Hand-over after the visit to the orchard machinery maker

They sell through dealers to fruit and vine growers, and want a radio-controlled tracked mower with a removable air-blast sprayer. Growers want to keep people off steep banks and out of the spray. Expect 300 a year. It is a middle-priced machine: cost matters, but a stranded machine costs the dealer more. Dealers must be able to service it with hand tools and standard spares.

What it must do:
- Mow 800 mm wide, with the cut set by radio from 10 to 150 mm, over humps and hidden stones.
- Carry 200 L of spray liquid and throw it 4 m to each side.
- Travel at 4 km/h on the level, and work all day without stopping to charge. Refuelling is fine. Electrics are 24 V, to suit the dealers' chargers.
- Mow on 30 degree banks. With a full sprayer, take 20 degrees up or down and 30 across.
- Press on the soil with no more than 40 kPa on average, fully laden.

Limits: 1,750 mm long, 1,350 wide and 1,400 high with the sprayer on, for the rows and the low branches. Dry mass with the sprayer is to be 340 kg, for the growers' trailers.

One person must be able to take the sprayer off and put it back in a yard, without a hoist. The mower then works alone.

Safety: losing the radio or breaking a control wire must stop the machine. The cutter must stand still within 5 s. Stops follow IEC 60204-1, and guards follow ISO 13857. People will lean on the machine and trunks will rub it, so its side guards must take a 1,000 N sideways push.

It lives outdoors in rain, dust, wet grass, petrol and spray chemicals.

The maker is a sheet-and-tube fabricator. At this volume it can't pay off press dies or injection moulds, and bought units must come from catalogues.

---

**Loads from the orchard**

Adding up the main groups gives 392 kg dry. That is over the target, so I size with it. With 200 kg of liquid the machine weighs 592 × 9.81 = 5.8 kN.

On a 20 degree climb the slope takes 5.8 × sin 20 = 2.0 kN. Soft ground takes perhaps 0.5 kN more. At the sprocket's 76.4 mm pitch radius that is 2,500 × 0.0764 / 2 = 96 N m for each track.

**Where 200 litres can ride**

A trailed sprayer keeps the load low. But the base is about 1,160 mm long over its guards, a tank of this section 595 and the fan section about 320. In line they make 2,075 mm, against 1,750 allowed. So the sprayer rides on top as one module, with the tank ahead and the engine, pump and fan behind.

Height is the price. I estimate the dry mass centre at y -82, z 476. The liquid's centre is at y 197, z 882, which brings the laden centre to y 13, z 613. The tracks bear from y -360 to 380, so the machine tips nose-down at atan(367 / 613) = 31 degrees. The front road roller stands far forward for this reason.

**Two engines, and electric travel**

One engine could turn both cutter and fan. Its drive would then have to cross from a deck that moves 140 mm to a module that comes off. I give the module its own 12.2 hp engine, and the deck a 16 hp one.

Hydrostatic travel would hang on an engine that the stop circuit shuts off. Electric motors can still ramp down and then brake. Each track has a 24 V, 1.5 kW servo motor and a 30:1 helical-bevel gearbox: 4.8 × 30 × 0.92 = 132 N m rated, against the 96 needed. Turning on the climb asks more, which has to be worked out against the 200 N m peak. The 5 N m brake holds 150 N m at the sprocket. At 139 rpm, eight teeth of 60 mm pitch give 4.0 km/h.

Travel takes about 30 A on the level and 50 A on the laden climb. The deck engine's 70 A alternator covers both, so two 38 Ah batteries are enough as a buffer. A clutch leaves the blades still while that engine charges.

**Tracks that stay on**

The tracks are 120 mm wide and 37 pitches long. Five rollers a side have two treads each, which straddle the guide horns and run on the unbroken shoulders. A skid fills the gap between the roller groups.

The idler's fork has a 25 mm shank that slides in a tube, pushed by a jack screw. It moves 26 mm back and 37 forward, enough to lift the track off. At 200 N m peak the track pulls 2.6 kN. The lower run leaves the idler steeply, so at full take-up 2.1 kN of this bends the shank: 2,140 × 160 / 1,534 = 223 MPa. That is close to mild steel's yield, hence S355. There is no recoil spring, so a trapped stone loads these parts directly; how much they can take is still to be worked out.

**A level deck that gives way**

A deck hinged at one edge would tilt by atan(140 / 826) = 10 degrees over its range. Two cross tubes with 150 mm arms, coupled by a tie bar, keep it level. Half the range is 70 mm, so the arms swing 28 degrees each way.

The actuator works a 107 mm lever. The deck group weighs 74 kg, so it needs 74 × 9.81 × 150 / 107 = 1.0 kN of its 3 kN. The full range uses 99.8 of its 100 mm stroke. A slot in the lever lets the deck ride up over humps, led by three ramps on the skirt.

A rigid cutter bar would pass a stone's blow to the crankshaft. Two swinging blades fold back instead. The clutch brakes them by spring whenever it isn't fed: 0.13 kg m² × 236 rad/s / 10 N m = about 3 s.

**Frame, guards and the lift-off module**

Two 4 mm side plates, end panels and 30 × 50 box beams make the frame. Track arms in 6 mm S355 run up the side plates as ribs under the module's seats.

The module's cross tubes are 40 × 30 × 1.5 mm. The front seats take 84% of the liquid. If all of it came down through the rail ends, 825 N × 147 mm / 1,130 mm³ gives 107 MPa at the bolt hole, with the sleeve left out.

The guard arches use the same tube. A 1,000 N push at mid-span gives 1,000 × 1,100 / 4 / 1,870 = 147 MPa.

Four folding screw legs replace a hoist. They are drawn out 50 mm, swung upright and wound down, and lift the module 73 mm. Its flared shoes then clear the base by 33, and the base drives out forwards. For work the legs stay in the yard: with its clamp screw backed off 2 mm, out of the pivot's 1.5 mm groove, each pulls right out of its socket.

**Air and liquid**

Belts turn the fan at 2,570 rpm and the three-plunger pump at 1,030. At 4 MPa the pump delivers about 2.7 kW, so it takes some 3.2 of the engine's 9.1, and the fan has the rest. Air enters through the hood, passes a 570 mm duct, meets a cone and leaves between nine vanes, past ten nozzles. The manifolds are stainless, against the chemicals.

**Stops and wiring**

A key switch and three stop buttons share one loop; two of the buttons are 1 m up on the hood. Opening it brakes the cutter, earths both ignitions and ramps travel down over 1.4 s. After 1.5 s the contactor drops and the motor brakes close. Each ignition relay has to be fed for its engine to run, so a broken wire stops it. A tilt sensor enforces the slope limits, and a missing module cap selects the lower ones.

Leads enter the control box from below through glands, run along the side plates and hang slack to the deck. Pressure hoses have crimped ends. Suction hoses have a wire helix and bend at 70 mm radius.

**Made by a fabricator, 300 times**

- Plates are laser-cut and folded from stock thicknesses. Tubes and angles are sawn and welded, then powder-coated or zinc-plated.
- Sprockets and idlers, 600 of each, are sand-cast in ductile iron and turned. Rollers are turned from C45.
- The tank is rotationally moulded in HDPE, whose one mould is affordable. It asks for 30 mm corners and an even 4.5 mm wall.
- The cone is spun, and the flaps are cut on a steel-rule die.
- Engines, gearboxes, bearings, belts, pump and valves are catalogue items.

**Assembly and service**

The frame is welded and coated first. Then come control box, track units, lift, the deck with its engine, and batteries. The module is built on the bench and lowered on, and its hood and legs follow.

The hood tips forward on a locking gas strut. Battery terminals are reached through the side plates, but the batteries lift out only with the module parked. Fan and pump belts need the front pillow block off. The alternator belt needs clutch and cutter off, by one bolt.

**Check against the brief**

- Swath 800 mm: met, as the blade tips sweep 2 × √(399² + 33²) = 801 mm.
- Cut 10 to 150 mm: drawn, but not shown with tolerances, as the actuator has only 0.2 mm of stroke to spare. A shorter lever or a longer stroke has to be worked out before release.
- Humps and stones: to be tested. The deck floats up by 70 mm in the lower half of its range, but by only 4 at the highest cut.
- 200 L: met; the tank holds about 215 L to the brim. Throw of 4 m: to be tested. Covers, bed and tube mask about a quarter of the fan's intake.
- 4 km/h: met. All day without charging: met on current, to be tested in heat.
- 24 V: met at the charging socket. The deck engine's starter takes 12 V from one battery, and an equaliser keeps the two level.
- Slopes: met against tipping, by estimate and with still liquid. With the sprayer on, at the worst fill and with the deck up, it tips at 30.5 degrees nose-down, 29.2 nose-up and 37.8 sideways; the bare base tips at 52. On 20 degrees a full stop at the 0.8 m/s² that suits 4 km/h would leave only 5 in hand, or a 65 mm rut. The drivers therefore ramp down over a fixed 1.4 s: from the 1.5 km/h allowed there that is 0.3 m/s², and leaves 7.6. Grip and engine lubrication at 30 degrees are to be tested, and so is the surge of liquid, as the tank has no baffles.
- Soil pressure: met, 5.8 kN / (2 × 120 × 740 mm) = 33 kPa, against 40.
- Size: met, about 1,555 × 1,200 × 1,230 mm, within 1,750 × 1,350 × 1,400.
- Dry mass 340 kg: missed, at an estimated 392. For the buyer: can the trailers take that, or may base and module travel apart?
- Sprayer off by one person: provided for; effort and time to be tested.
- Cutter stop in 5 s: about 3 s worked out, to be tested.
- Lost radio or broken wire: provided for, to be tested.
- IEC 60204-1: designed as a category 1 stop, to be tested.
- ISO 13857: missed behind the tracks' ends, and to be tested as a whole. The fan guards have 10 mm gaps 80 mm from the blades, but the cutter's skirt and the tracks need a reach check. Fingers could reach the fan's blades through an open 46 mm eye in the middle of the outlet guard, so a disc closes it. Flaps of the frame's width would leave 140 mm on each side, where a foot or hand gets in at a high cut, so they reach out to 8 mm from the tracks. But the tracks' ends are round, and low down they leave up to 100 mm behind the flaps, where a hand still gets in from the side. At the rear, corner plates close this only from 155 mm up. How to close that with nothing that the tracks can draw in has to be worked out.
- Side guards: the arches are strong enough, at 147 MPa against the 235 of S235. With the sprayer on, its legs would stand 115 mm further out and meet a trunk first, at 1,000 × 540 / 1,330 = 406 MPa, so they are pulled right out and stay in the yard. Even then the petrol tank, also on the bare base, and the hood's sides stand 55 and 15 mm outside the arches. Either the guards must reach out past them, or the same push on them has to be worked out and tested.
- Hand tools and standard spares: partly met. Bought units are catalogue items, but the belts are slow to change, and a quicker way to free them has to be found. New wheel bearings would need a press, so each dealer's kit is to have a hand-turned drawing screw instead: a cup, discs and M10 screws, which pull on the axles' own threads. It isn't in the model yet, and is to be tested.
- Rain, dust, petrol and spray chemicals: provided for with seals and coatings, to be tested.
- No press dies or injection moulds: met.
- Cost: not costed; that must be done before release.

With the deck on its stops, the belt tunnel clears the front lift tube by only 4 mm and the alternator stand's edge by less than 2, so the welded deck needs a check in a fixture.

**Still to do**

1. A guard low down behind the tracks' ends isn't in the model below yet. Release waits until it is, until everything left open above is worked out, and until all the tests named above are passed.
2. Release also waits for the buyer's word on mass.
3. The cup and discs of the bearings' drawing screw still have to be sized before it can be tested.

design.py (build123d, millimetres) builds the pieces and their assembly, and ends with product, the parts list, where each made piece names the folder of its shop programs. Its other words: bodies: what moves as one, the first standing still; joins: how the copies of a body hold; joints: a tree, each at 0 in the pose drawn; stops: copies that meet at the end of a range; loops: pins that close a linkage; couples: gears, screws, belts and cables; cables: drawn only; order: each copy with the way it comes from, and how far; show: about six seconds of the product at work; carries: the load of its use; yearly: how many are made in a year; spec: the ratings, loads, sizes and flows of such a product; drives: what moves each axis; tools: tool points with their payload. Part 1 of 6:

FILE: design.py
"""The fan end, toward -y, is the rear."""

from contextlib import contextmanager
from math import acos, asin, atan2, cos, degrees, hypot, pi, radians, sin, tan

from build123d import *


SIDES = (-1, 1)
X, Y, Z = Vector(1, 0, 0), Vector(0, 1, 0), Vector(0, 0, 1)
CLEAR = {3: 3.4, 4: 4.5, 5: 5.5, 6: 6.6, 8: 9, 10: 11, 12: 13.5}  # ISO 273 clearance holes
PLATE, HEAVY, LINK_T, LIGHT, SHEET, SKIN = 4, 6, 8, 3, 2, 1.5  # stock thicknesses
TUBE_W, TUBE_H, TUBE_WALL, TUBE_R = 40, 30, 1.5, 3  # box tube of guards and subframe
SHAFT_D, KEY_W, KEY_H, KEY_DEEP, HUB_WAY = 25, 8, 7, 4, 15.8  # DIN 6885 keys
LONG_KEY, SHORT_KEY = 40, 25
G14, G14_PITCH = 13.157, 1.337  # ISO 228 G1/4
G34, G34_PITCH = 26.44, 1.814  # ISO 228 G3/4

# Tracks
TRACK_X, TRACK_W, BAND, LUG_H, HORN_H, LINKS = 500, 120, 13, 12, 15, 37
TRACK_PITCH, CORD = 60, 8.5  # the pitch holds along the cords, this far from the inner face
SPROCKET_Y, IDLER_Y, WHEEL_Z, WHEEL_R = 415, -388, 190, 70
ROLLER_YS, ROLLER_R = (-360, -266, -168, 175, 380), 45
HORN_IN, HORN_W, ROLLER_W, TREAD_W, WAIST_D, THROAT_D, THROAT_W = 14, 7, 70, 12, 54, 48, 34
ROLLER_Z = LUG_H + BAND + ROLLER_R
RIM_W, WHEEL_HUB_W, WHEEL_HUB_D = 26, 44, 57
BEARING_D, BEARING_OUT, BEARING_W, BEARING_GRIP, BEARING_SLIP = 20, 47, 14, 0.01, 0.01  # 6204 C3: the turning ring tight in M7, the standing one sliding on g6
TEETH, TOOTH_H, SPROCKET_W, SPROCKET_HUB_L, SPROCKET_HUB_D = 8, 12, 18, 44, 50
SPROCKET_R = TEETH * TRACK_PITCH / (2 * pi) - CORD
TOOTH_R = SPROCKET_R + TOOTH_H
BEAM_W, BEAM_LOW, BEAM_TOP = 90, 46, 154
AXLE_L = BEAM_W - 2 * PLATE
SPACER_D, SPACER_WALL, SPACER_L = 25, 2, (AXLE_L - WHEEL_HUB_W) / 2 - 0.3
BEAM_SIDE = [(-378, BEAM_LOW), (398, BEAM_LOW), (404, 85), (320, 140), (320, BEAM_TOP), (-303, BEAM_TOP), (-303, 140), (-378, 76)]
SKID_YS, FRONT_BLOCK_Y = (-92, 102), 250
ARM_Y, ARM_TOP, ARM_BEND, ARM_BOLTS = 334, 455, 14, ((302, 118), (262, 132))
CROSS_BEAM, CROSS_BEAM_WALL = (30, 50), 2
COVER_SIDE, COVER_T = [(262, 52), (320, 30), (396, 32), (478, 168), (478, 212), (440, 250), (405, 255), (262, 108)], 5
COVER_BOLTS = ((280, 80), (305, 120))
FLANGE_BOLT_R, FLANGE_T, INSERT_L, INSERT_D = 49.5, 14, 34, 34  # UCF205 and UCP205
FORK_Y, FORK_L, FORK_H, FORK_T, FORK_BEND = -294, 110, 45, 10, 15
TENSION_Y, TENSION_L, TENSION_D, TENSION_WALL, TENSION_BLOCKS = -254, 180, 32, 3, (-228, -112)
ROD_D, ROD_L, ROD_SCREW_Y, SLACKEN, TAKE_UP, PLUG_L, JACK_L = 25, 190, -200, TENSION_Y - FORK_Y, 26, 12, 90
GEARBOX, GEARBOX_L, GEARBOX_BOLT, MOTOR_AXIS, GEAR_RATIO = 130, 116, 30, 70, 30  # size 63 box
MOTOR_D, MOTOR_FACE, MOTOR_L, MOTOR_BOLT = 130, 172, 195, 36
COLLAR_D = 32

# Frame
FRAME_X, FRAME_Y, FRAME_LOW, FRAME_TOP, RAIL_TOP, TOWER_Y = 300, 526, 245, 640, 372, 255
FRAME_OUT, PANEL_OUT = FRAME_X + PLATE, FRAME_Y + PLATE
PANEL_LOW, PANEL_TOP, EAR_X, EAR_LOW = 205, 445, 398, 212
FLAP_LOW, FLAP_TOP, FLAP_T, STRIP_H, FLAP_SCREW_Z, FLAP_SCREWS = 60, 242, 5, 32, 226, (-354, -282, -189, -63, 63, 189, 282, 354)
FLAP_X = TRACK_X - TRACK_W / 2 - 8  # the flaps reach out to the tracks
CORNER_X, CORNER_LOW, CORNER_L, CORNER_BOLT_Z, CORNER_STEP, CORNER_BOLTS = 405, 155, 110, 254, 16, (326, 383)
GUARD_X, GUARD_LOW, ARCH_Z, ARCH_R, ARCH_ANGLE, ARCH_END = 470, 275, 612, 1885, 15, 90
POST_Y = PANEL_OUT + TUBE_W / 2
SOCKETS_AT = ((-276, 370), (-226, 370))  # module plug and charging socket
SPARE_HOLE = (-491, 376)
SWITCHES_AT, SWITCH_D = ((-272, 300), (272, 300), (-272, 420)), 22  # stop button of the bare base, key switch and aerial
HOOD_STOP = (400, 310)  # a stop button at each front corner of the hood, 1 m above the ground
BATTERY, BATTERY_PLAY = (197, 165, 170), 3
BATTERY_X, BATTERY_Y = BATTERY[0] / 2 + BATTERY_PLAY, BATTERY[1] / 2 + BATTERY_PLAY - FRAME_Y
TRAY_L, CLAMP_X = BATTERY[1] + 2 * BATTERY_PLAY + LIGHT, 2 * BATTERY_X + 6
BATTERY_Z = FRAME_LOW + LIGHT
EQUALISER_X, EQUALISER, EQUALISER_BOLTS = 256, (70, 70, 27), [(0, s * 41) for s in SIDES]
CLIP_YS, CLIP_Z = (-238, 315), 378
DECK_LEAD_CLIP, STARTER_CLAMP = (28, 355), (-120, 345)  # on the left side plate, where the leads leave it for the deck
BEAM_CLIP_XS, STOP_LEAD_X, WELD_CLIP_D = (180, 255), SOCKETS_AT[0][0] + 7, 7  # weld-on clips for the leads of alternator and hood
FUEL_X, FUEL_Z, FUEL_Y, FUEL_D, FUEL_L, FUEL_WALL = 460, 415, -70, 160, 676, 1.2
NECK_Y, NECK_TILT, NECK_D = 262, 30, 42  # from the middle of the tank
COCK_Y, COCK_TILT = 230, 45  # inboard of the track
SHELF_Z, SHELF_L, SHELF_LEG, SHELF_Y, FOOT_BOLT_Y, FOOT_BOLT_X = 350, 200, 40, 362, 386, 20

# Deck and lift
CUT, CUT_LOW, CUT_HIGH, SWATH = 80, 10, 150, 800
DECK_R, DECK_T, DECK_LOW, DECK_TOP = 413, 2.5, CUT - 3, CUT + 67
OVERTRAVEL, DECK_STOP_YS, DECK_STOP_TIP, DECK_STOP_ROOT = 4, (-300, 260), 24, 44  # the stops stand over the skirt of the raised deck
DECK_STOP_Z = DECK_TOP + CUT_HIGH - CUT + OVERTRAVEL
STAND_H, TUNNEL_H, ENGINE_BOLT, ALTERNATOR_Y, ALTERNATOR_EAR = 50, 44, 72, 300, 75
ENGINE_STAND, ALTERNATOR_STAND, BELT_GUARD_SCREWS = (280, 220), (210, 140), ((56, 14), (56, 28))
STAND_TOP = DECK_TOP + STAND_H
BLADE_T, BLADE_DROP, BLADE_PIVOT, HUB_BOLT = 4, 15, 280, 40
BLADE_EYE, BLADE_PILOT, BLADE_PLAY, HUB_PILOT, HUB_PILOT_L = 24, 18, 0.25, 48, 7
CLUTCH_D, CLUTCH_L, CLUTCH_DISC_D, CLUTCH_SLEEVE_D, CLUTCH_SEAT, COIL_D = 135, 57, 124, 35, 2, 120
CLUTCH_STOP_R, CLUTCH_STOP, CLUTCH_LEAD_Z, LONG_GLAND, DECK_RELAY_AT = 102, (20, 14), DECK_TOP + 20, 12, (-195, 0)
CARRIER_Z = CUT + BLADE_DROP + BLADE_T
HUB_Z = CARRIER_Z + LINK_T
LIFT_YS, LIFT_Z, LIFT_ARM, CRANK, LEVER = (200, -320), 285, 150, 65, 107
LIFT_TUBE_D, LIFT_TUBE_L, BUSH_D, BUSH_L, BUSH_FLANGE, BUSH_GRIP = 32, 594, 25, 20, 2.5, 0.04
LUG_X, CRANK_X, ACTUATOR_X, PIN_D, EYE_D, SHORT_PIN, ANCHOR_PIN, FLOAT_PIN = 214, 257, -255.5, 12, 12.2, 10, 30, 40
ACTUATOR_L = 280
ANCHOR = (LIFT_YS[0] - ACTUATOR_L, LIFT_Z + LEVER)
LIFT_SWING = degrees(asin((CUT_HIGH - CUT_LOW) / 2 / LIFT_ARM))
GAUGE_X, GAUGE_L, GAUGE_GUIDE, GAUGE_GUIDE_Y, GAUGE_GUIDE_Z = 335, 330, 50, -9, 330
BELT_W, BELT_H, BELT_ANGLE, BELT_OVER, BELT_PITCH, PULLEY_W, PULLEY_L = 13, 8, 19, 3.3, 15, 20, 36  # ISO 4183 section A
CUTTER_PULLEY, ALTERNATOR_PULLEY, ENGINE_PULLEY, FAN_PULLEY, SMALL_PULLEY, PUMP_PULLEY = 150, 75, 100, 140, 80, 200
PULLEY_Z = HUB_Z + CLUTCH_L
BELT_Z = PULLEY_Z + PULLEY_W / 2  # the rims stand 17 above the deck, so that the belt slips under them
RIB_Y, NOSE_ANGLES = 265, (-18, 0, 18)

# Control box
BOX_X, BOX_Y, BOX_D, BOX_LOW, BOX_TOP, LID_SCREW_X, LID_SCREW_Z = 285, 433, 176, 450, 590, 200, 577
BOX_FLOOR, LID_HALF = BOX_LOW + SHEET, BOX_D / 2 + 0.1 + SHEET
MOUNT_YS, MOUNT_Z = (375, 491), 535
DRIVER_X, DRIVER_Y, DRIVER_BOLTS = 228, 433, [(a * 35, b * 66) for a in SIDES for b in SIDES]
BOARD, BOARD_AT, BOARD_T, STANDOFF_H = (220, 100), (-62, 405), 1.6, 8
BOARD_HOLES = [(a * (BOARD[0] / 2 - 5), b * (BOARD[1] / 2 - 5)) for a in (-1, 0, 1) for b in SIDES]
CONTACTOR_AT, RECEIVER_AT, TILT_AT, SMALL_BOLT = (125, 392), (74, 392), (96, 452), 31
FUSE_XS, FUSE_Z = {"Logic fuse": -56, "Board fuse": -14}, 540
GLAND_Y, GLAND_XS, GLAND_D, MOTOR_GLAND_X, MOTOR_GLAND_D, PHASE_D = 495, range(-126, 127, 28), 16, 162, 25, 16
MOTOR_LEAD, PHASE_LEAD, GROMMET_D = (GLAND_Y, 371), (372, 312), 40
TERMINALS = {"tilt": (-90, 41), "module": (-55, 41), "lift": (-13, 41), "engine": (52, 41), "stop": (88, 41),
             "supply": (88, -41), "coil": (62, -41), "receiver": (36, -41), "right driver": (-45, -41), "left driver": (-75, -41)}

# Sprayer frame and hood
SUB_X, SUB_REAR, SUB_FRONT, CROSS_YS = 474, -597, 585, (-577, -290, 0, 290, 440)
SUB_TOP = FRAME_TOP + TUBE_H
SHOE_YS, SHOE_PLAY, SHOE_FLARE, SEAT_X, SEAT_WASHER, SLEEVE_D = CROSS_YS[1::2], 3, 40, 327, 5, 18
HOOD_X, HOOD_LOW, HOOD_TOP, SHOULDER, HOOD_REAR, HOOD_FRONT, HOOD_LEAN, HOOD_T = 500, 690, 1190, 78, -598, 565, 7, 1
RIGHT_WINDOW, LEFT_WINDOW, PUMP_WINDOW = (-346, 983, 310, 152), (-141, 990, 330, 210), (-312, 815, 155)
FILLER_Y, FILLER_HOLE, ENGINE_HOLE_Y, ENGINE_HOLE, HOOD_BOLTS = 305, 330, -305, 350, ((409, 1030), (409, 996))
HINGE, HINGE_X, HOOD_OPEN, STOP_R, STOP_ANGLE, DOUBLER = (585, 675), 380, 70, 40, 210, (125, 100)
HOOD_LIP, HOOD_LIP_YS, STRUT_X, STRUT_FOOT, STRUT_PIN_D = 9, (-570, 380), 470, (100, 690), 8
LATCH_Y, LATCH_SCREWS, KEEPER_SCREWS = -530, (-566, -548), [(a * 7, -14) for a in SIDES]
BULK_Y, BULK_LOW, BULK_CROWN, CROWN_X, PANEL_T = -600, 415, 1230, 275, 1.2
HOOP_X, HOOP_LOW, HOOP_W, HOOP_D, HOOP_CORNER = 497, 440, 40, 20, 80
HOOP_TOP = HOOD_TOP - HOOD_T
HOOP_LUG_ROOT, HOOP_LUG_TIP = 56, 28
EDGE_X, EDGE_ZS, EDGE_TOP_Z, EDGE_XS = 473, (475, 595, 830, 950, 1070), 1165, (-350, -210, -70, 70, 210, 350)
LEG_X, LEG_Y, LEG_Z, LEG_L, LEG_ANGLE = 570, 545, 622, 555, 27
LEG_D, LEG_OUTER_L, LEG_INNER_D, LEG_WALL, LEG_FOOT_D = 32, 235, 27, 2, 60
LEG_TOP, LEG_NUT_Z, LEG_TRAVEL, LEG_PULL, SPINDLE_D, SPINDLE_PITCH, SPINDLE_END = -22, 18, 140, 50, 16, 2, 180
PIVOT_D, PIVOT_STUB, PIVOT_L, PIVOT_IN, SOCKET_L, CLAMP_SCREW_X = 25, 20, 212, 12.5, 95, 430
LOCK_X, LOCK_D, LOCK_HOLE, LOCK_STROKE, SOCKET_D = 412, 10, 10.1, 31, 36
HANDLE_D, HANDLE_R, HANDLE_Z, HANDLE_TURNS = 8, 80, -31, {(1, -1): 145, (-1, -1): 45, (1, 1): 0, (-1, 1): 0}

# Fan section
FAN_Z, ARCH_PLATE_R, PLATE_LOW, INNER_Y, END_Y, OUTLET_T = 750, 435, 450, -815, -913, 1
DUCT_R, DUCT_T, RING_R, RING_BOLT_R, RING_BOLTS = 285, 0.8, 314, 300, 8
VANE_R, VANE_STEP, VANE_L, VANE_LOW_Z, VANE_OFFSET = 365, 27.6, 120, 620, 17
CONE_BOLT, CONE_R, CONE_H, CONE_T = 172, 260, 70, 1.2  # cone
STAY_X, STAY_Z, STAY_FOOT, BRACE_W, BRACE_RISE = 358, 468, (22, 36), 40, 18
CLIP_ANGLE, CLIP_LOW_Z = 35, 668
NOZZLE_R, NOZZLE_LOW_ZS, MANIFOLD_Y, MANIFOLD_D, MANIFOLD_WALL = 400, (708, 557), -790, 22, 1.5
MANIFOLD_LOW, MANIFOLD_ANGLE, MANIFOLD_END, BOSS_L, BOSS_D, VALVE_L = 470, 82, 35, 18, 16, 40
IMPELLER_Y, IMPELLER_HUB, IMPELLER_L, HUB_END, FAN_BLADES = -708, 160, 52, 6, 8
BLADE_SECTIONS = ((72, 56, 45), (170, 88, 30), (274, 100, 22))  # radius, chord and pitch
GUARD_RINGS, GUARD_WIRE, SPOKE_T = range(24, 277, 12), 2, 2.5  # ISO 13857: gaps of 10, 80 from the blades

# Sprayer drive and liquid
BED_Z = SUB_TOP + LIGHT
BLOCK_YS, BLOCK_H, BLOCK_BOLT, BLOCK_FOOT = (-566, -382), 36.5, 52.5, 15  # UCP205
FAN_SHAFT_Y, FAN_SHAFT_L, FAN_BELT_Y, PUMP_BELT_Y = IMPELLER_Y - IMPELLER_L / 2 + HUB_END, 368, -501, -450  # the rear belt of each pair
SPRAY_ENGINE_AT, SPRAY_ENGINE_BOLTS = (220, -440, BED_Z + 133), [(a * 98, b) for a in SIDES for b in (12, 115)]
PUMP_AT, PUMP_BOLTS, PORT_X = (-332, -400, 790), [(a * 50, b) for a in SIDES for b in (20, 160)], -210
HEAD_X = PUMP_AT[0] + 160
SUCTION_Z, RETURN_Z, DELIVERY_Y, PUMP_END, OUTLET_Y, OUTLET_Z = 735, 880, -375, -225, 150, 620
PORT_Y, RISER_Y, JET_X, DRAIN_X, DRAIN_Y, DRAIN_DIP = PUMP_END - 20, -175, 64, -370, 218, 50
BELT_SLACK, PUMP_SLACK, COVER_REAR, COVER_FRONT, COVER_TOP, COVER_LEFT = 15, 20, -521, -405, 903, -465
AIR_SLOT, AIR_PITCH, AIR_ROWS = (38, 6), (41, 8), 5  # ISO 13857: slots of 6, 10 from the pulleys
WELL_HOLE, WELL, WELL_Y = (84, 58), (74, 110), FAN_BELT_Y + BELT_PITCH
BED_LEADS, BED_GROMMET_D, RELAY_AT = ((-280, -543), (60, -335)), 24, (-20, -335)  # for the leads of valve and engine
DELIVERY_DROP, HOSE_CLIP_XS, HOSE_GROMMET_D = (-96, -342), {-1: (-320,), 1: (-108, 108, 320)}, 22
PILLAR_XS, PILLAR_Y, PILLAR_D, TAB_W = (-400, -92, 100), -469, 12, 20
SOLENOID_Y, HOSE_Z, SOLENOID_BOLT = -533, 700, 17
HOSE_D, HOSE_BORE, BIG_HOSE_D, BIG_HOSE_BORE, HOSE_BEND, BIG_HOSE_BEND, BARB_L = 16, 9, 26, 19, 40, 70, 20
NIPPLE_L, FERRULE = 12, (6, 30)
TANK_X, TANK_REAR, TANK_FRONT, TANK_TOP, TANK_R, TANK_WALL = 442, -100, 495, 1095, 30, 4.5
TANK_Y = (TANK_REAR + TANK_FRONT) / 2
TANK_PANEL, TANK_PANEL_H, SIDE_GROOVE_Z = (485, 325), 3, 830
TANK_NECK_D, TANK_NECK_TOP, TANK_MOUTH, TANK_RIBS, TANK_PORT = 304, 1165, 200, (-280, 0, 280), 22
REAR_RIB_W, REAR_RIB_DEEP, REAR_RIB_FLANK, REAR_RIB_R = 76, 25, 35, 8  # deep ribs keep the full tank's rear wall off the engine
LID_D, LID_BORE, LID_H, LID_RING_H, LID_FLANGE, LID_FLANGE_D, VENT_D, VENT_H = 262, 220, 18, 20, 4, 288, 115, 25
STRAP_W, STRAP_T, STRAP_X, STRAP_END, STUD_L, PAD_T, PAD_GAP = 25, 1, 360, 700, 68, 4, 2.8
TANK_PLAY, SIDE_STOP_YS, STRAP_LUG_Z = 6, (40, 400), SUB_TOP - TUBE_R - HEAVY
STRAP_HALF = (TANK_FRONT - TANK_REAR) / 2 + TANK_PLAY


# ---------------------------------------------------------------- features that many pieces share

def spot(point, axis=Z, across=None):
    """The place at point whose z runs along axis."""
    return Plane(point, x_dir=across, z_dir=axis).location


def polar(radius, angle, centre=(0, 0)):
    return centre[0] + radius * cos(radians(angle)), centre[1] + radius * sin(radians(angle))


def holes(d, axis, points, depth=None):
    with Locations(*[spot(point, axis) for point in points]):
        Hole(d / 2, depth)


def rod(d, start, axis, length, mode=Mode.ADD):
    with Locations(spot(start, axis)):
        Cylinder(d / 2, length, align=(Align.CENTER, Align.CENTER, Align.MIN), mode=mode)


def block(xs, ys, zs, radius=0, along=None, mode=Mode.ADD):
    """A box between two values on each axis, its edges rounded: all, or those along one axis."""
    with BuildPart(mode=Mode.PRIVATE) as box:
        with Locations(tuple(min(span) for span in (xs, ys, zs))):
            Box(*(abs(b - a) for a, b in (xs, ys, zs)), align=Align.MIN)
        if radius:
            fillet(box.edges().filter_by(along) if along else box.edges(), radius)
    add(box.part, mode=mode)


def outline(points, radius=0):
    with BuildSketch(mode=Mode.PRIVATE) as sketch:
        anticlockwise = sum(a[0] * b[1] - a[1] * b[0] for a, b in zip(points, points[1:] + points[:1])) > 0
        Polygon(*(points if anticlockwise else points[::-1]), align=None)
        if radius:
            fillet(sketch.vertices(), radius)
    return sketch.sketch


def turned(profile, mode=Mode.ADD):
    """Revolves a profile of (radius, z) about Z."""
    revolve(Plane.XZ * outline(profile), Axis.Z, mode=mode)


def hexagon(flats, z, height, mode=Mode.ADD):
    with BuildSketch(mode=Mode.PRIVATE) as sketch:
        RegularPolygon(flats / 2, 6, major_radius=False)
    extrude(Plane.XY.offset(z) * sketch.sketch, height, mode=mode)


def folded(points, t, inner=None):
    """The section of a bent sheet: one face runs through points, and the metal lies to its left. inner: the bend radius, or one for each bend."""
    line = [Vector(p) for p in points]
    left = [Z.cross((b - a).normalized()) for a, b in zip(line, line[1:])]
    back = [p + (a + b) * (t / (1 + a.dot(b))) for p, a, b in zip(line, left[:1] + left, left + left[-1:])]
    radii = inner if isinstance(inner, tuple) else [inner or t] * (len(line) - 2)
    with BuildSketch(mode=Mode.PRIVATE) as sketch:
        Polygon(*line, *back[::-1], align=None)
        for k, radius in enumerate(radii, 1):
            outside, inside = (line[k], back[k]) if left[k - 1].cross(left[k]).Z > 0 else (back[k], line[k])
            fillet(sketch.vertices().sort_by_distance(outside)[0], radius + t)
            fillet(sketch.vertices().sort_by_distance(inside)[0], radius)
    return sketch.sketch


def box_section(w, h, wall=TUBE_WALL):
    with BuildSketch(mode=Mode.PRIVATE) as sketch:
        RectangleRounded(w, h, TUBE_R)
        RectangleRounded(w - 2 * wall, h - 2 * wall, TUBE_R - wall, mode=Mode.SUBTRACT)
    return sketch.sketch


def angle_section(w, h):
    return outline([(0, 0), (w, 0), (w, LIGHT), (LIGHT, LIGHT), (LIGHT, h), (0, h)])


def ring(outer, inner):
    with BuildSketch(mode=Mode.PRIVATE) as sketch:
        Circle(outer / 2)
        Circle(inner / 2, mode=Mode.SUBTRACT)
    return sketch.sketch


def slot(length, width):
    with BuildSketch(mode=Mode.PRIVATE) as sketch:
        SlotOverall(length, width)
    return sketch.sketch


def windows(plane, places, radius):
    """Cuts rounded openings, given as (x, y, width, height) in that plane, through all."""
    with BuildSketch(mode=Mode.PRIVATE) as sketch:
        for x, y, width, height in places:
            with Locations((x, y)):
                RectangleRounded(width, height, radius)
    extrude(plane * sketch.sketch, 1000, both=True, mode=Mode.SUBTRACT)


def saw_off(point, toward):
    """Cuts away all that lies beyond point in that direction."""
    split(bisect_by=Plane(point, z_dir=toward), keep=Keep.BOTTOM)


def keyseat(z, length):
    """A key's pocket on the +x side of a shaft along Z."""
    extrude(Plane((SHAFT_D / 2 - KEY_DEEP, 0, z), x_dir=Z, z_dir=X) * slot(length, KEY_W), KEY_H, mode=Mode.SUBTRACT)


def keyway(low, high):
    """A hub's keyway on the +x side of its bore."""
    block((0, HUB_WAY), (-KEY_W / 2, KEY_W / 2), (low, high), mode=Mode.SUBTRACT)


def loop(wheels, more=0):
    """The closed line that wraps wheels (x, y, radius), taken anticlockwise, starting where it leaves the first."""
    pairs = list(zip(wheels, wheels[1:] + wheels[:1]))
    leaves = [degrees(atan2(b[1] - a[1], b[0] - a[0]) - acos((a[2] - b[2]) / hypot(b[0] - a[0], b[1] - a[1]))) for a, b in pairs]
    edges = []
    for (a, b), way, next_way in zip(pairs, leaves, leaves[1:] + leaves[:1]):
        edges.append(Edge.make_line(polar(a[2] + more, way, a), polar(b[2] + more, way, b)))
        edges.append(Edge.make_three_point_arc(*(polar(b[2] + more, way + (next_way - way) % 360 * k, b) for k in (0, 0.5, 1))))
    return Wire(edges)


# ---------------------------------------------------------------- frame

def make_side_plate():
    ear = [(ANCHOR[0] + 45, RAIL_TOP), (ANCHOR[0] + 20, ANCHOR[1] + 24), (ANCHOR[0] - 20, ANCHOR[1] + 24), (ANCHOR[0] - 45, RAIL_TOP)]
    stop = outline([(-DECK_STOP_ROOT / 2, FRAME_LOW), (-DECK_STOP_TIP / 2, DECK_STOP_Z), (DECK_STOP_TIP / 2, DECK_STOP_Z), (DECK_STOP_ROOT / 2, FRAME_LOW)])
    with BuildPart() as plate:
        with BuildSketch(Plane.YZ):
            Polygon((-FRAME_Y, FRAME_LOW), (335, FRAME_LOW), (350, 120), (490, 120), (FRAME_Y, PANEL_LOW), (FRAME_Y, 560), (400, FRAME_TOP), (TOWER_Y, FRAME_TOP),
                    (TOWER_Y, 420), (230, RAIL_TOP), *ear, (-215, RAIL_TOP), (-TOWER_Y, 420), (-TOWER_Y, FRAME_TOP), (-FRAME_Y, FRAME_TOP), align=None)
            with Locations(*[(y, 0) for y in DECK_STOP_YS]):
                add(stop)  # ends the deck's float when a hump lifts it
            for y, length in ((-140, 240), (100, 120)):
                with Locations((y, 296)):
                    RectangleRounded(length, 60, 12, mode=Mode.SUBTRACT)
            with Locations((-425, 525)):
                RectangleRounded(140, 160, 25, mode=Mode.SUBTRACT)  # for the battery terminals
        extrude(amount=PLATE)
        windows(Plane.YZ, [(SPROCKET_Y, 452, 120, 120)], 20)  # behind the motor
        holes(CLEAR[10], X, [(0, y, LIFT_Z) for y in LIFT_YS])
        holes(20, X, [(0, LIFT_YS[0] + LIFT_ARM, LIFT_Z)])  # for the key to the deck's front pins
        holes(GROMMET_D, X, [(0, SPROCKET_Y, WHEEL_Z), (0, *MOTOR_LEAD), (0, *PHASE_LEAD)])
        holes(SWITCH_D, X, [(0, *SPARE_HOLE)])
        holes(CLEAR[8], X, [(0, SPROCKET_Y + a * GEARBOX_BOLT, WHEEL_Z + b * GEARBOX_BOLT) for a in SIDES for b in SIDES])
        holes(CLEAR[6], X, [(0, y, MOUNT_Z) for y in MOUNT_YS] + [(0, y, CLIP_Z) for y in CLIP_YS] + [(0, *DECK_LEAD_CLIP), (0, *STARTER_CLAMP)])
    return plate.part


def end_panel(fittings):
    """The panel that closes one end of the frame; its ears carry the guards."""
    ear_top = GUARD_LOW + TUBE_H
    half = [(FRAME_OUT, PANEL_LOW), (FRAME_OUT, EAR_LOW), (EAR_X, EAR_LOW), (EAR_X, ear_top), (FRAME_OUT, ear_top), (FRAME_OUT, PANEL_TOP)]
    with BuildPart() as panel:
        with BuildSketch(Plane.XZ):
            Polygon(*half, *[(-x, z) for x, z in half[::-1]], align=None)
        extrude(amount=PLATE)
        holes(CLEAR[6], Y, [(x, 0, FLAP_SCREW_Z) for x in FLAP_SCREWS])
        holes(SWITCH_D + 0.4, Y, [(x, 0, z) for x, z in fittings])  # IEC 60947-5-1 panel holes
    return panel.part


def make_rear_panel():
    with BuildPart() as panel:
        add(end_panel(SOCKETS_AT))
        holes(CLEAR[8], Y, [(s * x, 0, CORNER_BOLT_Z) for s in SIDES for x in CORNER_BOLTS])
    return panel.part


def make_front_panel():
    with BuildPart() as panel:
        add(end_panel([(-x, z) for x, z in SWITCHES_AT]))
        windows(Plane.XZ, [(0, 350, 480, 140)], 20)  # for the control box's glands
    return panel.part


def make_cross_beam():  # ties a pair of track arms together
    with BuildPart() as beam:
        extrude(Plane.YZ * box_section(*CROSS_BEAM, CROSS_BEAM_WALL), FRAME_X, both=True)
    return beam.part


def make_side_rib():  # stiffens the left side plate under the actuator's post
    with BuildPart() as rib:
        extrude(outline([(0, -215), (8, -215), (20, -150), (20, 0), (8, 230), (0, 230)]), LINK_T)
    return rib.part


def make_battery_tray():
    with BuildPart() as tray:
        extrude(Plane.YZ * folded([(0, 0), (TRAY_L, 0), (TRAY_L, 30)], LIGHT), FRAME_X, both=True)
        holes(CLEAR[8], Z, [(s * CLAMP_X, BATTERY_Y + FRAME_Y, 0) for s in SIDES])
        holes(CLEAR[4], Z, around((EQUALISER_X, BATTERY_Y + FRAME_Y), EQUALISER_BOLTS))
        windows(Plane.XY, [(x, BATTERY_Y + FRAME_Y, width, 125) for x, width in ((-EQUALISER_X, 56), (-BATTERY_X, 166), (BATTERY_X, 166))], 15)
    return tray.part


def make_battery_clamp():
    with BuildPart() as clamp:
        with BuildSketch():
            RectangleRounded(2 * CLAMP_X + 30, 30, 5)
        extrude(amount=PLATE)
        holes(CLEAR[8], Z, [(s * CLAMP_X, 0, 0) for s in SIDES])
    return clamp.part


def make_track_arm(hand=1):
    """Reaches from the side plate down to the track beam, past the deck's rim; it runs up the side plate as a rib, which takes the sprayer's side load."""
    beam = TRACK_X - BEAM_W / 2
    with BuildPart() as arm:
        extrude(folded([(beam, ARM_Y - 90), (beam, ARM_Y + HEAVY), (FRAME_OUT, ARM_Y + HEAVY)], HEAVY, ARM_BEND), FRAME_TOP)
        side = [(FRAME_OUT, FRAME_LOW), (425, 84), (beam, 84), (beam, 150), (430, 150), (430, 235), (335, ARM_TOP), (318, FRAME_TOP - HEAVY), (FRAME_OUT, FRAME_TOP - HEAVY)]
        extrude(Plane.XZ * outline(side), -2 * ARM_Y, mode=Mode.INTERSECT)
        holes(CLEAR[10], X, [(beam, y, z) for y, z in ARM_BOLTS], HEAVY)
        if hand < 0:
            mirror(about=Plane.YZ, mode=Mode.REPLACE)
    return arm.part


def make_track_arm_mirrored():
    return make_track_arm(-1)


SEAT_L = 2 * (ARM_Y + HEAVY - SHOE_YS[1])


def make_module_seat():  # its slot takes up the weldments' tolerance
    with BuildPart() as seat:
        extrude(outline([(0, -SEAT_L / 2), (14, -SEAT_L / 2), (44, -26), (44, 26), (14, SEAT_L / 2), (0, SEAT_L / 2)]), HEAVY)
        windows(Plane.XY, [(SEAT_X - FRAME_OUT, 0, 12 + 2 * SHOE_PLAY, 36)], 8)
    return seat.part


def make_rod_guide():  # the cut height is read at its rim
    with BuildPart() as guide:
        extrude(box_section(GAUGE_GUIDE, GAUGE_GUIDE), 40)
    return guide.part


def make_guard_stub():
    length = GUARD_X - FRAME_OUT
    with BuildPart() as stub:
        extrude(Plane.YZ * box_section(TUBE_W, TUBE_H), length + TUBE_H)
        saw_off((length, 0, 0), (1, 0, 1))
    return stub.part


POST_L = (ARCH_Z - ARCH_R + (ARCH_R - TUBE_W / 2) / cos(radians(ARCH_ANGLE)) - POST_Y * tan(radians(ARCH_ANGLE))) - (GUARD_LOW + TUBE_H / 2)


def make_guard_post(hand=1):
    with BuildPart() as post:
        extrude(Plane.XY.offset(-TUBE_H) * box_section(TUBE_H, TUBE_W), POST_L + 2 * TUBE_H)
        saw_off((0, 0, 0), (-hand, 0, -1))
        saw_off((0, 0, POST_L), (0, *polar(1, 90 - ARCH_ANGLE)))
    return post.part


def make_guard_post_mirrored():
    return make_guard_post(-1)


ARCH_BEND = polar(ARCH_R, 90 - ARCH_ANGLE, (0, -ARCH_R))
ARCH_TIP = polar(ARCH_END, -ARCH_ANGLE, ARCH_BEND)


def make_guard_arch():
    with BuildPart() as arch:
        with BuildLine(Plane.YZ) as path:
            Line(ARCH_TIP, ARCH_BEND)
            ThreePointArc(ARCH_BEND, (0, 0), (-ARCH_BEND[0], ARCH_BEND[1]))
            Line((-ARCH_BEND[0], ARCH_BEND[1]), (-ARCH_TIP[0], ARCH_TIP[1]))
        sweep(Plane((0, *ARCH_TIP), x_dir=X, z_dir=(0, *polar(1, -ARCH_ANGLE))) * box_section(TUBE_H, TUBE_W), path.wire())
    return arch.part


def make_tube_cap():
    with BuildPart() as cap:
        with BuildSketch():
            RectangleRounded(TUBE_H, TUBE_W, TUBE_R)
        extrude(amount=SHEET)
        holes(4, Z, [(0, 0, 0)])  # vents the tube while it is welded
    return cap.part


def make_corner_plate(hand=1):
    with BuildPart() as plate:
        extrude(Plane.XY.offset(CORNER_LOW) * folded([(FRAME_OUT + 6, -SHEET), (CORNER_X, -SHEET), (CORNER_X, CORNER_L)], SHEET), GUARD_LOW - CORNER_LOW - 2)
        holes(CLEAR[8], Y, [(x, 0, CORNER_BOLT_Z - drop) for x in CORNER_BOLTS for drop in (0, CORNER_STEP)], SHEET)
        holes(18, Y, [(FLAP_SCREWS[-1], 0, FLAP_SCREW_Z)], SHEET)  # round the flap's outer nut
        if hand < 0:
            mirror(about=Plane.YZ, mode=Mode.REPLACE)
    return plate.part


def make_corner_plate_mirrored():
    return make_corner_plate(-1)


FLAP_CORNER = 3


def flap_sheet(height, t):
    with BuildPart() as sheet:
        with BuildSketch(Plane.XZ):
            with Locations((0, FLAP_TOP - height / 2)):
                RectangleRounded(2 * FLAP_X, height, FLAP_CORNER)
        extrude(amount=t)
        holes(CLEAR[6], Y, [(x, 0, FLAP_SCREW_Z) for x in FLAP_SCREWS])
    return sheet.part


def make_flap():
    return flap_sheet(FLAP_TOP - FLAP_LOW, FLAP_T)


def make_flap_strip():
    return flap_sheet(STRIP_H, SHEET)


def make_fuel_shelf(hand=1):
    with BuildPart() as shelf:
        extrude(Plane.YZ * angle_section(SHELF_LEG, SHELF_LEG), SHELF_L)
        holes(CLEAR[8], Z, [(FUEL_X - FRAME_OUT + s * FOOT_BOLT_X, FOOT_BOLT_Y - SHELF_Y, 0) for s in SIDES])
        if hand < 0:
            mirror(about=Plane.XZ, mode=Mode.REPLACE)
    return shelf.part


def make_fuel_shelf_mirrored():
    return make_fuel_shelf(-1)


NECK_WAY = Vector(sin(radians(NECK_TILT)), 0, cos(radians(NECK_TILT)))
COCK_WAY = Vector(-sin(radians(COCK_TILT)), 0, -cos(radians(COCK_TILT)))


def make_fuel_shell():
    with BuildPart() as shell:
        extrude(Plane.XZ * ring(FUEL_D, FUEL_D - 2 * FUEL_WALL), FUEL_L / 2, both=True)
        holes(NECK_D + 0.3, NECK_WAY, [NECK_WAY * FUEL_D / 2 + Y * NECK_Y], 10)
        holes(BOSS_D + 0.2, COCK_WAY, [COCK_WAY * FUEL_D / 2 + Y * COCK_Y], 10)
    return shell.part


def make_fuel_end():
    with BuildPart() as end:
        rod(FUEL_D, (0, 0, 0), Z, SHEET)
    return end.part


def make_fuel_foot():
    start = FUEL_L / 2 + SHEET
    with BuildPart() as foot:
        block((-35, 35), (start, FOOT_BOLT_Y + 14), (0, PLATE))
        fillet(foot.edges().filter_by(Axis.Z).group_by(Axis.Y)[-1], 8)
        holes(CLEAR[8], Z, [(s * FOOT_BOLT_X, FOOT_BOLT_Y, 0) for s in SIDES])
    return foot.part


NECK_THREAD, NECK_L = 40, 36


def make_fuel_neck():
    r = NECK_THREAD / 2
    with BuildPart() as neck:
        turned([(16, 0), (NECK_D / 2, 0), (NECK_D / 2, 18), (r - 1.5, 18), (r - 1.5, 22), (r, 22), (r, NECK_L - 1), (r - 1, NECK_L), (16, NECK_L)])
    return neck.part


def make_weld_boss():
    """A G1/4 socket; its spigot is welded into a tube."""
    with BuildPart() as boss:
        turned([(G14 / 2, 0), (9.5, 0), (10, 0.5), (10, 10), (BOSS_D / 2, 10), (BOSS_D / 2, BOSS_L - 0.5), (BOSS_D / 2 - 0.5, BOSS_L), (G14 / 2, BOSS_L)])
    return boss.part


# ---------------------------------------------------------------- running gear

TRACK_WHEELS = [(SPROCKET_Y, WHEEL_Z, SPROCKET_R), (IDLER_Y, WHEEL_Z, WHEEL_R), (ROLLER_YS[0], ROLLER_Z, ROLLER_R), (ROLLER_YS[-1], ROLLER_Z, ROLLER_R)]


def make_track():
    """Staggered lugs outside, guide horns inside, and a window for the sprocket at each pitch. Its cords are 37 x 60 long."""
    pitch_line = loop(TRACK_WHEELS, CORD)

    def stations(phase):
        along = [(k + phase) / LINKS for k in range(LINKS)]
        return [spot((0, (pitch_line @ u).X, (pitch_line @ u).Y), (0, (pitch_line % u).Y, -(pitch_line % u).X), X) * Pos(0, 0, BAND / 2 - CORD) for u in along]

    lug = [(14, -9), (40, -9), (46, -16), (59, -16), (59, 16), (46, 16), (40, 9), (14, 9)]
    with BuildPart() as track:
        extrude(Plane.YZ * Face(loop(TRACK_WHEELS, BAND), [loop(TRACK_WHEELS)]), TRACK_W / 2, both=True)
        for s, phase in ((1, 0.25), (-1, 0.75)):
            tread = extrude(Plane.XY.offset(2) * outline([(s * x, y) for x, y in lug]), LUG_H + 6, taper=10, mode=Mode.PRIVATE)
            horn = extrude(Plane.YZ.offset(s * (HORN_IN + HORN_W / 2)) * outline([(-11, -3), (-5, -BAND / 2 - HORN_H), (5, -BAND / 2 - HORN_H), (11, -3)]), HORN_W / 2, both=True, mode=Mode.PRIVATE)
            with Locations(*stations(phase)):
                add(tread)
            with Locations(*stations(0.5)):
                add(horn)
        with Locations(*stations(0)):
            Box(SPROCKET_W + 2, 30, 2 * BAND, mode=Mode.SUBTRACT)
        extrude(Plane.YZ * Face(loop(TRACK_WHEELS, BAND + LUG_H)), TRACK_W, both=True, mode=Mode.INTERSECT)
    return track.part


def axle_holes():
    holes(CLEAR[10], X, [(0, y, ROLLER_Z) for y in ROLLER_YS])
    holes(CLEAR[8], X, [(0, y, ROLLER_Z) for y in SKID_YS])


def make_beam_web():  # the beam's inner wall
    with BuildPart() as web:
        extrude(Plane.YZ * outline([(y, min(z, BEAM_TOP - PLATE)) for y, z in BEAM_SIDE]), PLATE / 2, both=True)
        axle_holes()
        holes(CLEAR[10], X, [(0, s * y, z) for y, z in ARM_BOLTS for s in SIDES])
        windows(Plane.YZ, [(y, 108, length, 48) for y, length in ((sum(TENSION_BLOCKS) / 2, 80), (-10, 144), (158, 144))], 20)
    return web.part


def make_beam_rib():  # stands across the beam under a tension block, and leads the idler's load into both walls
    half, top, low, snipe = AXLE_L / 2, BEAM_TOP - PLATE, ROLLER_Z + ROLLER_R + 3, PLATE + 1
    with BuildPart() as rib:
        extrude(Plane.XZ * outline([(-half, low), (half, low), (half, top - snipe), (half - snipe, top), (snipe - half, top), (-half, top - snipe)]), PLATE / 2, both=True)
    return rib.part


def make_track_beam(hand=1):
    half = BEAM_W / 2
    with BuildPart() as beam:
        extrude(Plane.XZ * folded([(half, BEAM_LOW), (half, BEAM_TOP), (-half, BEAM_TOP)], PLATE), 400, both=True)
        extrude(Plane.YZ * outline(BEAM_SIDE), BEAM_W, both=True, mode=Mode.INTERSECT)
        axle_holes()
        holes(CLEAR[8], X, [(half, y, z) for y, z in COVER_BOLTS], PLATE)
        windows(Plane.XY, [(0, BEAM_SIDE[5][0], RIM_W + 6, 2 * SLACKEN)], 4)  # lets the idler come forward to slacken the track
        if hand < 0:
            mirror(about=Plane.YZ, mode=Mode.REPLACE)
    return beam.part


def make_track_beam_mirrored():
    return make_track_beam(-1)


def wheel_section(radius, web):
    """Half the section of a wheel that runs between the guide horns on two bearings; web leads from its hub to its rim."""
    hub, seat = WHEEL_HUB_W / 2, (BEARING_OUT - BEARING_GRIP) / 2
    return [(20, hub - BEARING_W), (seat, hub - BEARING_W), (seat, hub - 0.5), (seat + 0.5, hub), (WHEEL_HUB_D / 2 - 1, hub), (WHEEL_HUB_D / 2, hub - 1), *web,
            (radius - 1, RIM_W / 2), (radius, RIM_W / 2 - 1)]


def make_roller():  # its two treads straddle the guide horns and run on the track's unbroken shoulders
    face, seat, r = ROLLER_W / 2, (BEARING_OUT - BEARING_GRIP) / 2, ROLLER_R
    inner = face - TREAD_W
    half = [(20.5, face - BEARING_W), (seat, face - BEARING_W), (seat, face - 0.5), (seat + 0.5, face), (r - 1, face), (r, face - 1), (r, inner), (WAIST_D / 2, inner),
            (WAIST_D / 2, THROAT_W / 2), (THROAT_D / 2, THROAT_W / 2)]
    with BuildPart() as roller:
        turned(half + [(x, -z) for x, z in half[::-1]])
    return roller.part


IDLER_WEB = [(WHEEL_HUB_D / 2, RIM_W / 2), (WHEEL_HUB_D / 2 + 3, RIM_W / 2), (WHEEL_HUB_D / 2 + 4, 7), (WHEEL_HUB_D / 2 + 7, 4), (WHEEL_R - 12, 4), (WHEEL_R - 9, 7), (WHEEL_R - 8, RIM_W / 2)]


def make_idler():
    half = wheel_section(WHEEL_R, IDLER_WEB)
    with BuildPart() as idler:
        turned(half + [(r, -z) for r, z in half[::-1]])
    return idler.part


def make_wheel_axle(width=WHEEL_HUB_W):
    end, shoulder, r = AXLE_L / 2, width / 2 - BEARING_W, (BEARING_D - BEARING_SLIP) / 2
    half = [(12.5, shoulder), (r, shoulder), (r, end - 1), (r - 1, end), (5, end), (5, end - 24), (0, end - 24)]
    with BuildPart() as axle:
        turned(half + [(x, -z) for x, z in half[::-1]])
    return axle.part


def make_roller_axle():
    return make_wheel_axle(ROLLER_W)


def make_axle_spacer(length=SPACER_L):  # keeps a bearing against its shoulder
    with BuildPart() as spacer:
        extrude(ring(SPACER_D, SPACER_D - 2 * SPACER_WALL), length)
    return spacer.part


def make_short_spacer():  # beside a roller
    return make_axle_spacer(SPACER_L - (ROLLER_W - WHEEL_HUB_W) / 2)


SKID_BAR_D = 16


def make_skid():  # keeps the track on between the rollers
    rear, front = SKID_YS
    low = LUG_H + BAND + 4
    with BuildPart() as skid:
        extrude(Plane.YZ * outline([(rear - 22, low + 18), (rear + 5, low), (front - 5, low), (front + 22, low + 18), (front + 22, ROLLER_Z + 18), (rear - 22, ROLLER_Z + 18)], 8), HEAVY / 2, both=True)
        holes(SKID_BAR_D + 0.3, X, [(0, y, ROLLER_Z) for y in SKID_YS])
        windows(Plane.YZ, [((rear + front) / 2, ROLLER_Z - 8, 140, 22)], 10)
    return skid.part


def tapped_bar(d, length, thread, depth):
    """A round bar along Z, tapped at both ends."""
    with BuildPart() as bar:
        Cylinder(d / 2, length)
        holes(thread, Z, [(0, 0, s * length / 2) for s in SIDES], depth)
    return bar.part


def make_skid_bar():
    return tapped_bar(SKID_BAR_D, AXLE_L, 8, 20)


def make_idler_fork():
    half = AXLE_L / 2 + FORK_T
    with BuildPart() as fork:
        extrude(folded([(half, -FORK_L), (half, 0), (-half, 0), (-half, -FORK_L)], FORK_T, FORK_BEND), FORK_H / 2, both=True)
        holes(CLEAR[10], X, [(0, IDLER_Y - FORK_Y, 0)])
        holes(ROD_D + 0.4, Y, [(0, 0, 0)])
    return fork.part


ROD_Y = FORK_Y - FORK_T
TENSION_SLOT = (ROD_SCREW_Y + (SLACKEN - TAKE_UP) / 2 - TENSION_Y, SLACKEN + TAKE_UP + CLEAR[8], CLEAR[8])  # middle, length and width


def make_tension_rod():
    """The fork's plain shank, which slides in the tension tube."""
    with BuildPart() as shank:
        rod(ROD_D, (0, 0, 0), Z, ROD_L)
        holes(8, X, [(0, 0, ROD_SCREW_Y - ROD_Y)])
    return shank.part


def make_tension_tube():
    with BuildPart() as tube:
        extrude(ring(TENSION_D, TENSION_D - 2 * TENSION_WALL), TENSION_L)
        extrude(Plane((0, 0, TENSION_SLOT[0]), x_dir=Z, z_dir=X) * slot(*TENSION_SLOT[1:]), TENSION_D, mode=Mode.SUBTRACT)  # for the clamp bolt
    return tube.part


def make_tension_plug():
    """Closes the tension tube, and takes the jack screw."""
    r, spigot = TENSION_D / 2 - 1, TENSION_D / 2 - TENSION_WALL - 0.2
    with BuildPart() as plug:
        turned([(6, -PLUG_L), (r - 1, -PLUG_L), (r, 1 - PLUG_L), (r, 0), (spigot, 0), (spigot, 2.5), (spigot - 0.5, 3), (6, 3)])
    return plug.part


BLOCK_HEIGHT = WHEEL_Z - TENSION_D / 2 - BEAM_TOP


def make_tension_block():
    with BuildPart() as part:
        Box(BLOCK_HEIGHT, 40, BLOCK_HEIGHT)
    return part.part


FLANGE_BOLTS = [polar(FLANGE_BOLT_R, 90 * k, (SPROCKET_Y, WHEEL_Z)) for k in range(4)]


def make_sprocket_cover():
    """Carries the drive shaft's outer bearing."""
    with BuildPart() as cover:
        extrude(Plane.YZ * outline(COVER_SIDE, 20), COVER_T)
        holes(CLEAR[10], X, [(0, y, z) for y, z in FLANGE_BOLTS + [(ROLLER_YS[-1], ROLLER_Z)]])
        holes(CLEAR[8], X, [(0, y, z) for y, z in COVER_BOLTS])
    return cover.part


SPROCKET_HOLES, SPROCKET_HOLE_D, SPROCKET_ROOT = [polar(43, 360 * (k + 0.5) / TEETH) for k in range(TEETH)], 22, 4


def sprocket_outline():
    with BuildSketch(mode=Mode.PRIVATE) as sketch:
        Circle(SPROCKET_R)
        with PolarLocations(0, TEETH):
            Polygon((SPROCKET_R - 4, -12), (TOOTH_R, -5), (TOOTH_R, 5), (SPROCKET_R - 4, 12), align=None)
        fillet(sketch.vertices(), 3)
    return sketch.sketch


def make_sprocket():
    face = SPROCKET_W / 2
    with BuildPart() as sprocket:
        extrude(sprocket_outline(), face, both=True)
        rod(SPROCKET_HUB_D, (0, 0, face), -Z, SPROCKET_HUB_L)
        fillet(sprocket.edges().filter_by(GeomType.CIRCLE).group_by(Axis.Z)[1].sort_by(SortBy.LENGTH)[-1], SPROCKET_ROOT)
        holes(SPROCKET_HOLE_D, Z, SPROCKET_HOLES)
        holes(SHAFT_D, Z, [(0, 0, 0)])
        keyway(-SPROCKET_HUB_L, face)
    return sprocket.part


# Along the drive shaft, from the gearbox's foot
COLLAR = (GEARBOX_L + 2, TRACK_X + SPROCKET_W / 2 - SPROCKET_HUB_L - FRAME_OUT)
DRIVE_SHAFT = (10, COLLAR[1] + SPROCKET_HUB_L + INSERT_L - 1)

DRIVE_KEYS = (COLLAR[0] - 35, COLLAR[1] + SPROCKET_HUB_L / 2)


def make_drive_shaft(keyed=True):
    r, (low, high) = SHAFT_D / 2, DRIVE_SHAFT
    with BuildPart() as shaft:
        turned([(0, low), (r - 1, low), (r, low + 1), (r, COLLAR[0]), (COLLAR_D / 2, COLLAR[0]), (COLLAR_D / 2, COLLAR[1]), (r, COLLAR[1]), (r, high - 1), (r - 1, high), (0, high)])
        for z in DRIVE_KEYS if keyed else ():
            keyseat(z, LONG_KEY)
    return shaft.part


# ---------------------------------------------------------------- deck and lift

ENGINE_BOLTS = [(a * ENGINE_BOLT, b * ENGINE_BOLT) for a in SIDES for b in SIDES]


def make_deck_top():
    with BuildPart() as top:
        extrude(ring(2 * DECK_R, CUTTER_PULLEY + 15), DECK_T)
        holes(24, Z, ENGINE_BOLTS)  # for the socket wrench
        holes(CLEAR[12], Z, [(s * GAUGE_X, 0) for s in SIDES])
        holes(CLEAR[4], Z, around(DECK_RELAY_AT, SMALL_BOLTS))
    return top.part


def make_deck_skirt():
    with BuildPart() as skirt:
        extrude(ring(2 * DECK_R, 2 * (DECK_R - DECK_T)), DECK_TOP - DECK_T - DECK_LOW)
    return skirt.part


def stand(width, length, height, t=PLATE):
    """A channel that stands on its legs, which run along Y."""
    with BuildPart() as channel:
        extrude(Plane.XZ * folded([(width / 2, 0), (width / 2, height), (-width / 2, height), (-width / 2, 0)], t), length / 2, both=True)
    return channel.part


def make_engine_stand():
    with BuildPart() as part:
        add(stand(*ENGINE_STAND, STAND_H))
        holes(140, Z, [(0, 0)])
        holes(CLEAR[10], Z, ENGINE_BOLTS)
        holes(GLAND_D + 0.4, X, [(-ENGINE_STAND[0] / 2, 0, CLUTCH_LEAD_Z - DECK_TOP)], PLATE)
    return part.part


def make_alternator_stand():
    with BuildPart() as part:
        add(stand(*ALTERNATOR_STAND, STAND_H))
        with BuildSketch():
            Circle(ALTERNATOR_PULLEY / 2 + 5)
            with GridLocations(2 * ALTERNATOR_EAR, 0, 2, 1):
                SlotCenterToCenter(52, CLEAR[8], rotation=90)  # ISO 155 travel, to fit and to tension the belt
        extrude(amount=STAND_H, mode=Mode.SUBTRACT)
        holes(4, X, [(0, y, z) for y, z in BELT_GUARD_SCREWS])
    return part.part


TUNNEL = (ENGINE_STAND[1] / 2 + 1, ALTERNATOR_Y - ALTERNATOR_STAND[1] / 2 - 1)


def make_belt_tunnel():
    """Covers the alternator's belt between the two stands, low enough to clear the lift tube with the deck on its stops."""
    return stand(ALTERNATOR_STAND[0], TUNNEL[1] - TUNNEL[0], TUNNEL_H, SKIN)


def make_belt_guard():
    """Closes the front of the alternator's stand."""
    x, y = ALTERNATOR_STAND[0] / 2 + SKIN, ALTERNATOR_STAND[1] / 2 + 2 * SKIN
    with BuildPart() as guard:
        extrude(Plane.XY.offset(5) * folded([(x, y - 28), (x, y), (-x, y), (-x, y - 28)], SKIN), STAND_H - 5)
        holes(CLEAR[4], X, [(0, *at) for at in BELT_GUARD_SCREWS])
    return guard.part


def make_stand_end():
    """Closes the rear of the engine's stand."""
    with BuildPart() as end:
        block((-ENGINE_STAND[0] / 2, ENGINE_STAND[0] / 2), (-SKIN, 0), (0, STAND_H - 1))
        fillet(end.edges().filter_by(Axis.Y).group_by(Axis.Z)[-1], 2 * PLATE)
    return end.part


RIB_LINE = [(ENGINE_STAND[0] / 2, ENGINE_STAND[1] / 2 - 25), (ENGINE_STAND[0] / 2, ENGINE_STAND[1] / 2 + 5), (LUG_X - LINK_T - LIGHT, RIB_Y - 30), (LUG_X - LINK_T - LIGHT, RIB_Y)]
RIB_H = 40


def make_deck_rib():  # laps a leg of the engine stand and a lug, so that the engine hangs on a beam and not on the sheet
    with BuildPart() as rib:
        extrude(folded(RIB_LINE[::-1], LIGHT), RIB_H / 2, both=True)
    return rib.part


def make_deck_nose():  # a ramp on the skirt, on which the deck rides up over a hump
    with BuildPart() as nose:
        extrude(Plane.YZ * outline([(0, DECK_LOW), (8, DECK_LOW), (75, DECK_LOW + 50), (75, DECK_LOW + 58), (0, DECK_LOW + 66)]), HEAVY / 2, both=True)
    return nose.part


def make_deck_lug():
    foot = DECK_TOP - LIFT_Z
    with BuildPart() as lug:
        extrude(Plane.YZ * outline([(-110, foot), (-15, foot), (18, -12), (18, 18), (-18, 18)]), LINK_T / 2, both=True)
        fillet(lug.edges().filter_by(Axis.X).group_by(Axis.Z)[-1], 12)
        holes(10, X, [(0, 0, 0)])
        holes(48, X, [(0, -43, foot + 40)])
    return lug.part


def make_lift_tube():
    with BuildPart() as tube:
        extrude(ring(LIFT_TUBE_D, BUSH_D - 1), LIFT_TUBE_L / 2, both=True)
        holes(BUSH_D, Z, [(0, 0, s * LIFT_TUBE_L / 2) for s in SIDES], BUSH_L + 2)
    return tube.part


def make_lift_axle():
    return tapped_bar(20, 2 * FRAME_X, 10, 24)


def lift_link(length, eye):
    """An arm along X that is welded on a lift tube."""
    with BuildPart() as link:
        extrude(Face(loop([(0, 0, LIFT_TUBE_D / 2 + 11), (length, 0, 17)])), LINK_T, dir=Z)
        holes(LIFT_TUBE_D + 0.4, Z, [(0, 0)])
        holes(eye, Z, [(length, 0)])
    return link.part


def make_lift_arm():
    with BuildPart() as arm:
        add(lift_link(LIFT_ARM, EYE_D))
        windows(Plane.XY, [(LIFT_ARM / 2 + 8, 0, 84, 18)], 8)
    return arm.part


def make_lift_crank():
    return lift_link(CRANK, 10)


def make_lift_lever():
    """One cheek of the fork. The deck hangs at the end of the slot, and floats up along it by 70 mm, or to its stops on the side plates."""
    far = polar(LEVER, -LIFT_SWING)
    with BuildPart() as lever:
        extrude(Face(loop([(0, 0, LIFT_TUBE_D / 2 + 9), (*far, 16), (LEVER, 0, 16)])), PLATE, dir=Z)
        holes(LIFT_TUBE_D + 0.4, Z, [(0, 0)])
        extrude(Face(loop([(*far, PIN_D / 2 + 0.15), (LEVER, 0, PIN_D / 2 + 0.15)])), PLATE, dir=Z, mode=Mode.SUBTRACT)
    return lever.part


def make_tie_bar():
    span = LIFT_YS[0] - LIFT_YS[1]
    with BuildPart() as bar:
        with BuildSketch():
            Rectangle(span, 20)
            with GridLocations(span, 0, 2, 1):
                Circle(15)
        extrude(amount=LINK_T)
        holes(EYE_D, Z, [(s * span / 2, 0) for s in SIDES])
    return bar.part


POST_LENGTH, POST_D = FRAME_X + ACTUATOR_X - 12.5, 30


def make_actuator_post():
    with BuildPart() as post:
        turned([(5, 0), (POST_D / 2, 0), (POST_D / 2, POST_LENGTH - 1), (POST_D / 2 - 1, POST_LENGTH), (5, POST_LENGTH)])
    return post.part


def make_actuator_bracket():  # holds the far end of the anchor pin
    x, low = POST_LENGTH + ANCHOR_PIN - 0.5, -POST_D / 2 - LINK_T
    with BuildPart() as bracket:
        extrude(Plane.XZ * folded([(20, low), (x, low), (x, 16)], LIGHT), 15, both=True)
        holes(PIN_D + 0.4, X, [(0, 0, 0)])
    return bracket.part


def make_clutch_stop():
    """Hangs from the deck into the slot of the clutch's arm, which it holds loosely against turning."""
    length, height = CLUTCH_STOP
    with BuildPart() as stop:
        block((-length / 2, length / 2), (-HEAVY / 2, HEAVY / 2), (-height, 0))
        fillet(stop.edges().filter_by(Axis.Y).group_by(Axis.Z)[0], 3)
    return stop.part


def make_blade_carrier():
    with BuildPart() as carrier:
        with BuildSketch():
            SlotCenterToCenter(2 * BLADE_PIVOT, 50)
            Circle(58)
        extrude(amount=LINK_T)
        holes(HUB_PILOT + 0.1, Z, [(0, 0)])
        holes(BLADE_PILOT, Z, [(s * BLADE_PIVOT, 0) for s in SIDES])
        holes(CLEAR[10], Z, [(0, s * HUB_BOLT) for s in SIDES])
    return carrier.part


BUSH_LOW = -BLADE_T - 2 * BLADE_PLAY - PLATE


def make_blade_bush():
    """The bolt clamps it to the carrier, and the blade swings free on it; its pilot takes the pull."""
    r, eye, pilot, seat = 6.25, BLADE_EYE / 2 - 0.15, BLADE_PILOT / 2 - 0.05, BUSH_LOW + PLATE
    with BuildPart() as bush:
        turned([(r, BUSH_LOW), (17, BUSH_LOW), (18, BUSH_LOW + 1), (18, seat), (eye, seat), (eye, 0), (pilot, 0), (pilot, LINK_T - 1.5), (pilot - 0.5, LINK_T - 1), (r, LINK_T - 1)])
    return bush.part


BLADE_TIP, BLADE_EDGE, BLADE_HEEL, BLADE_BEVEL = SWATH / 2 - BLADE_PIVOT - 1, -33, 62, 25
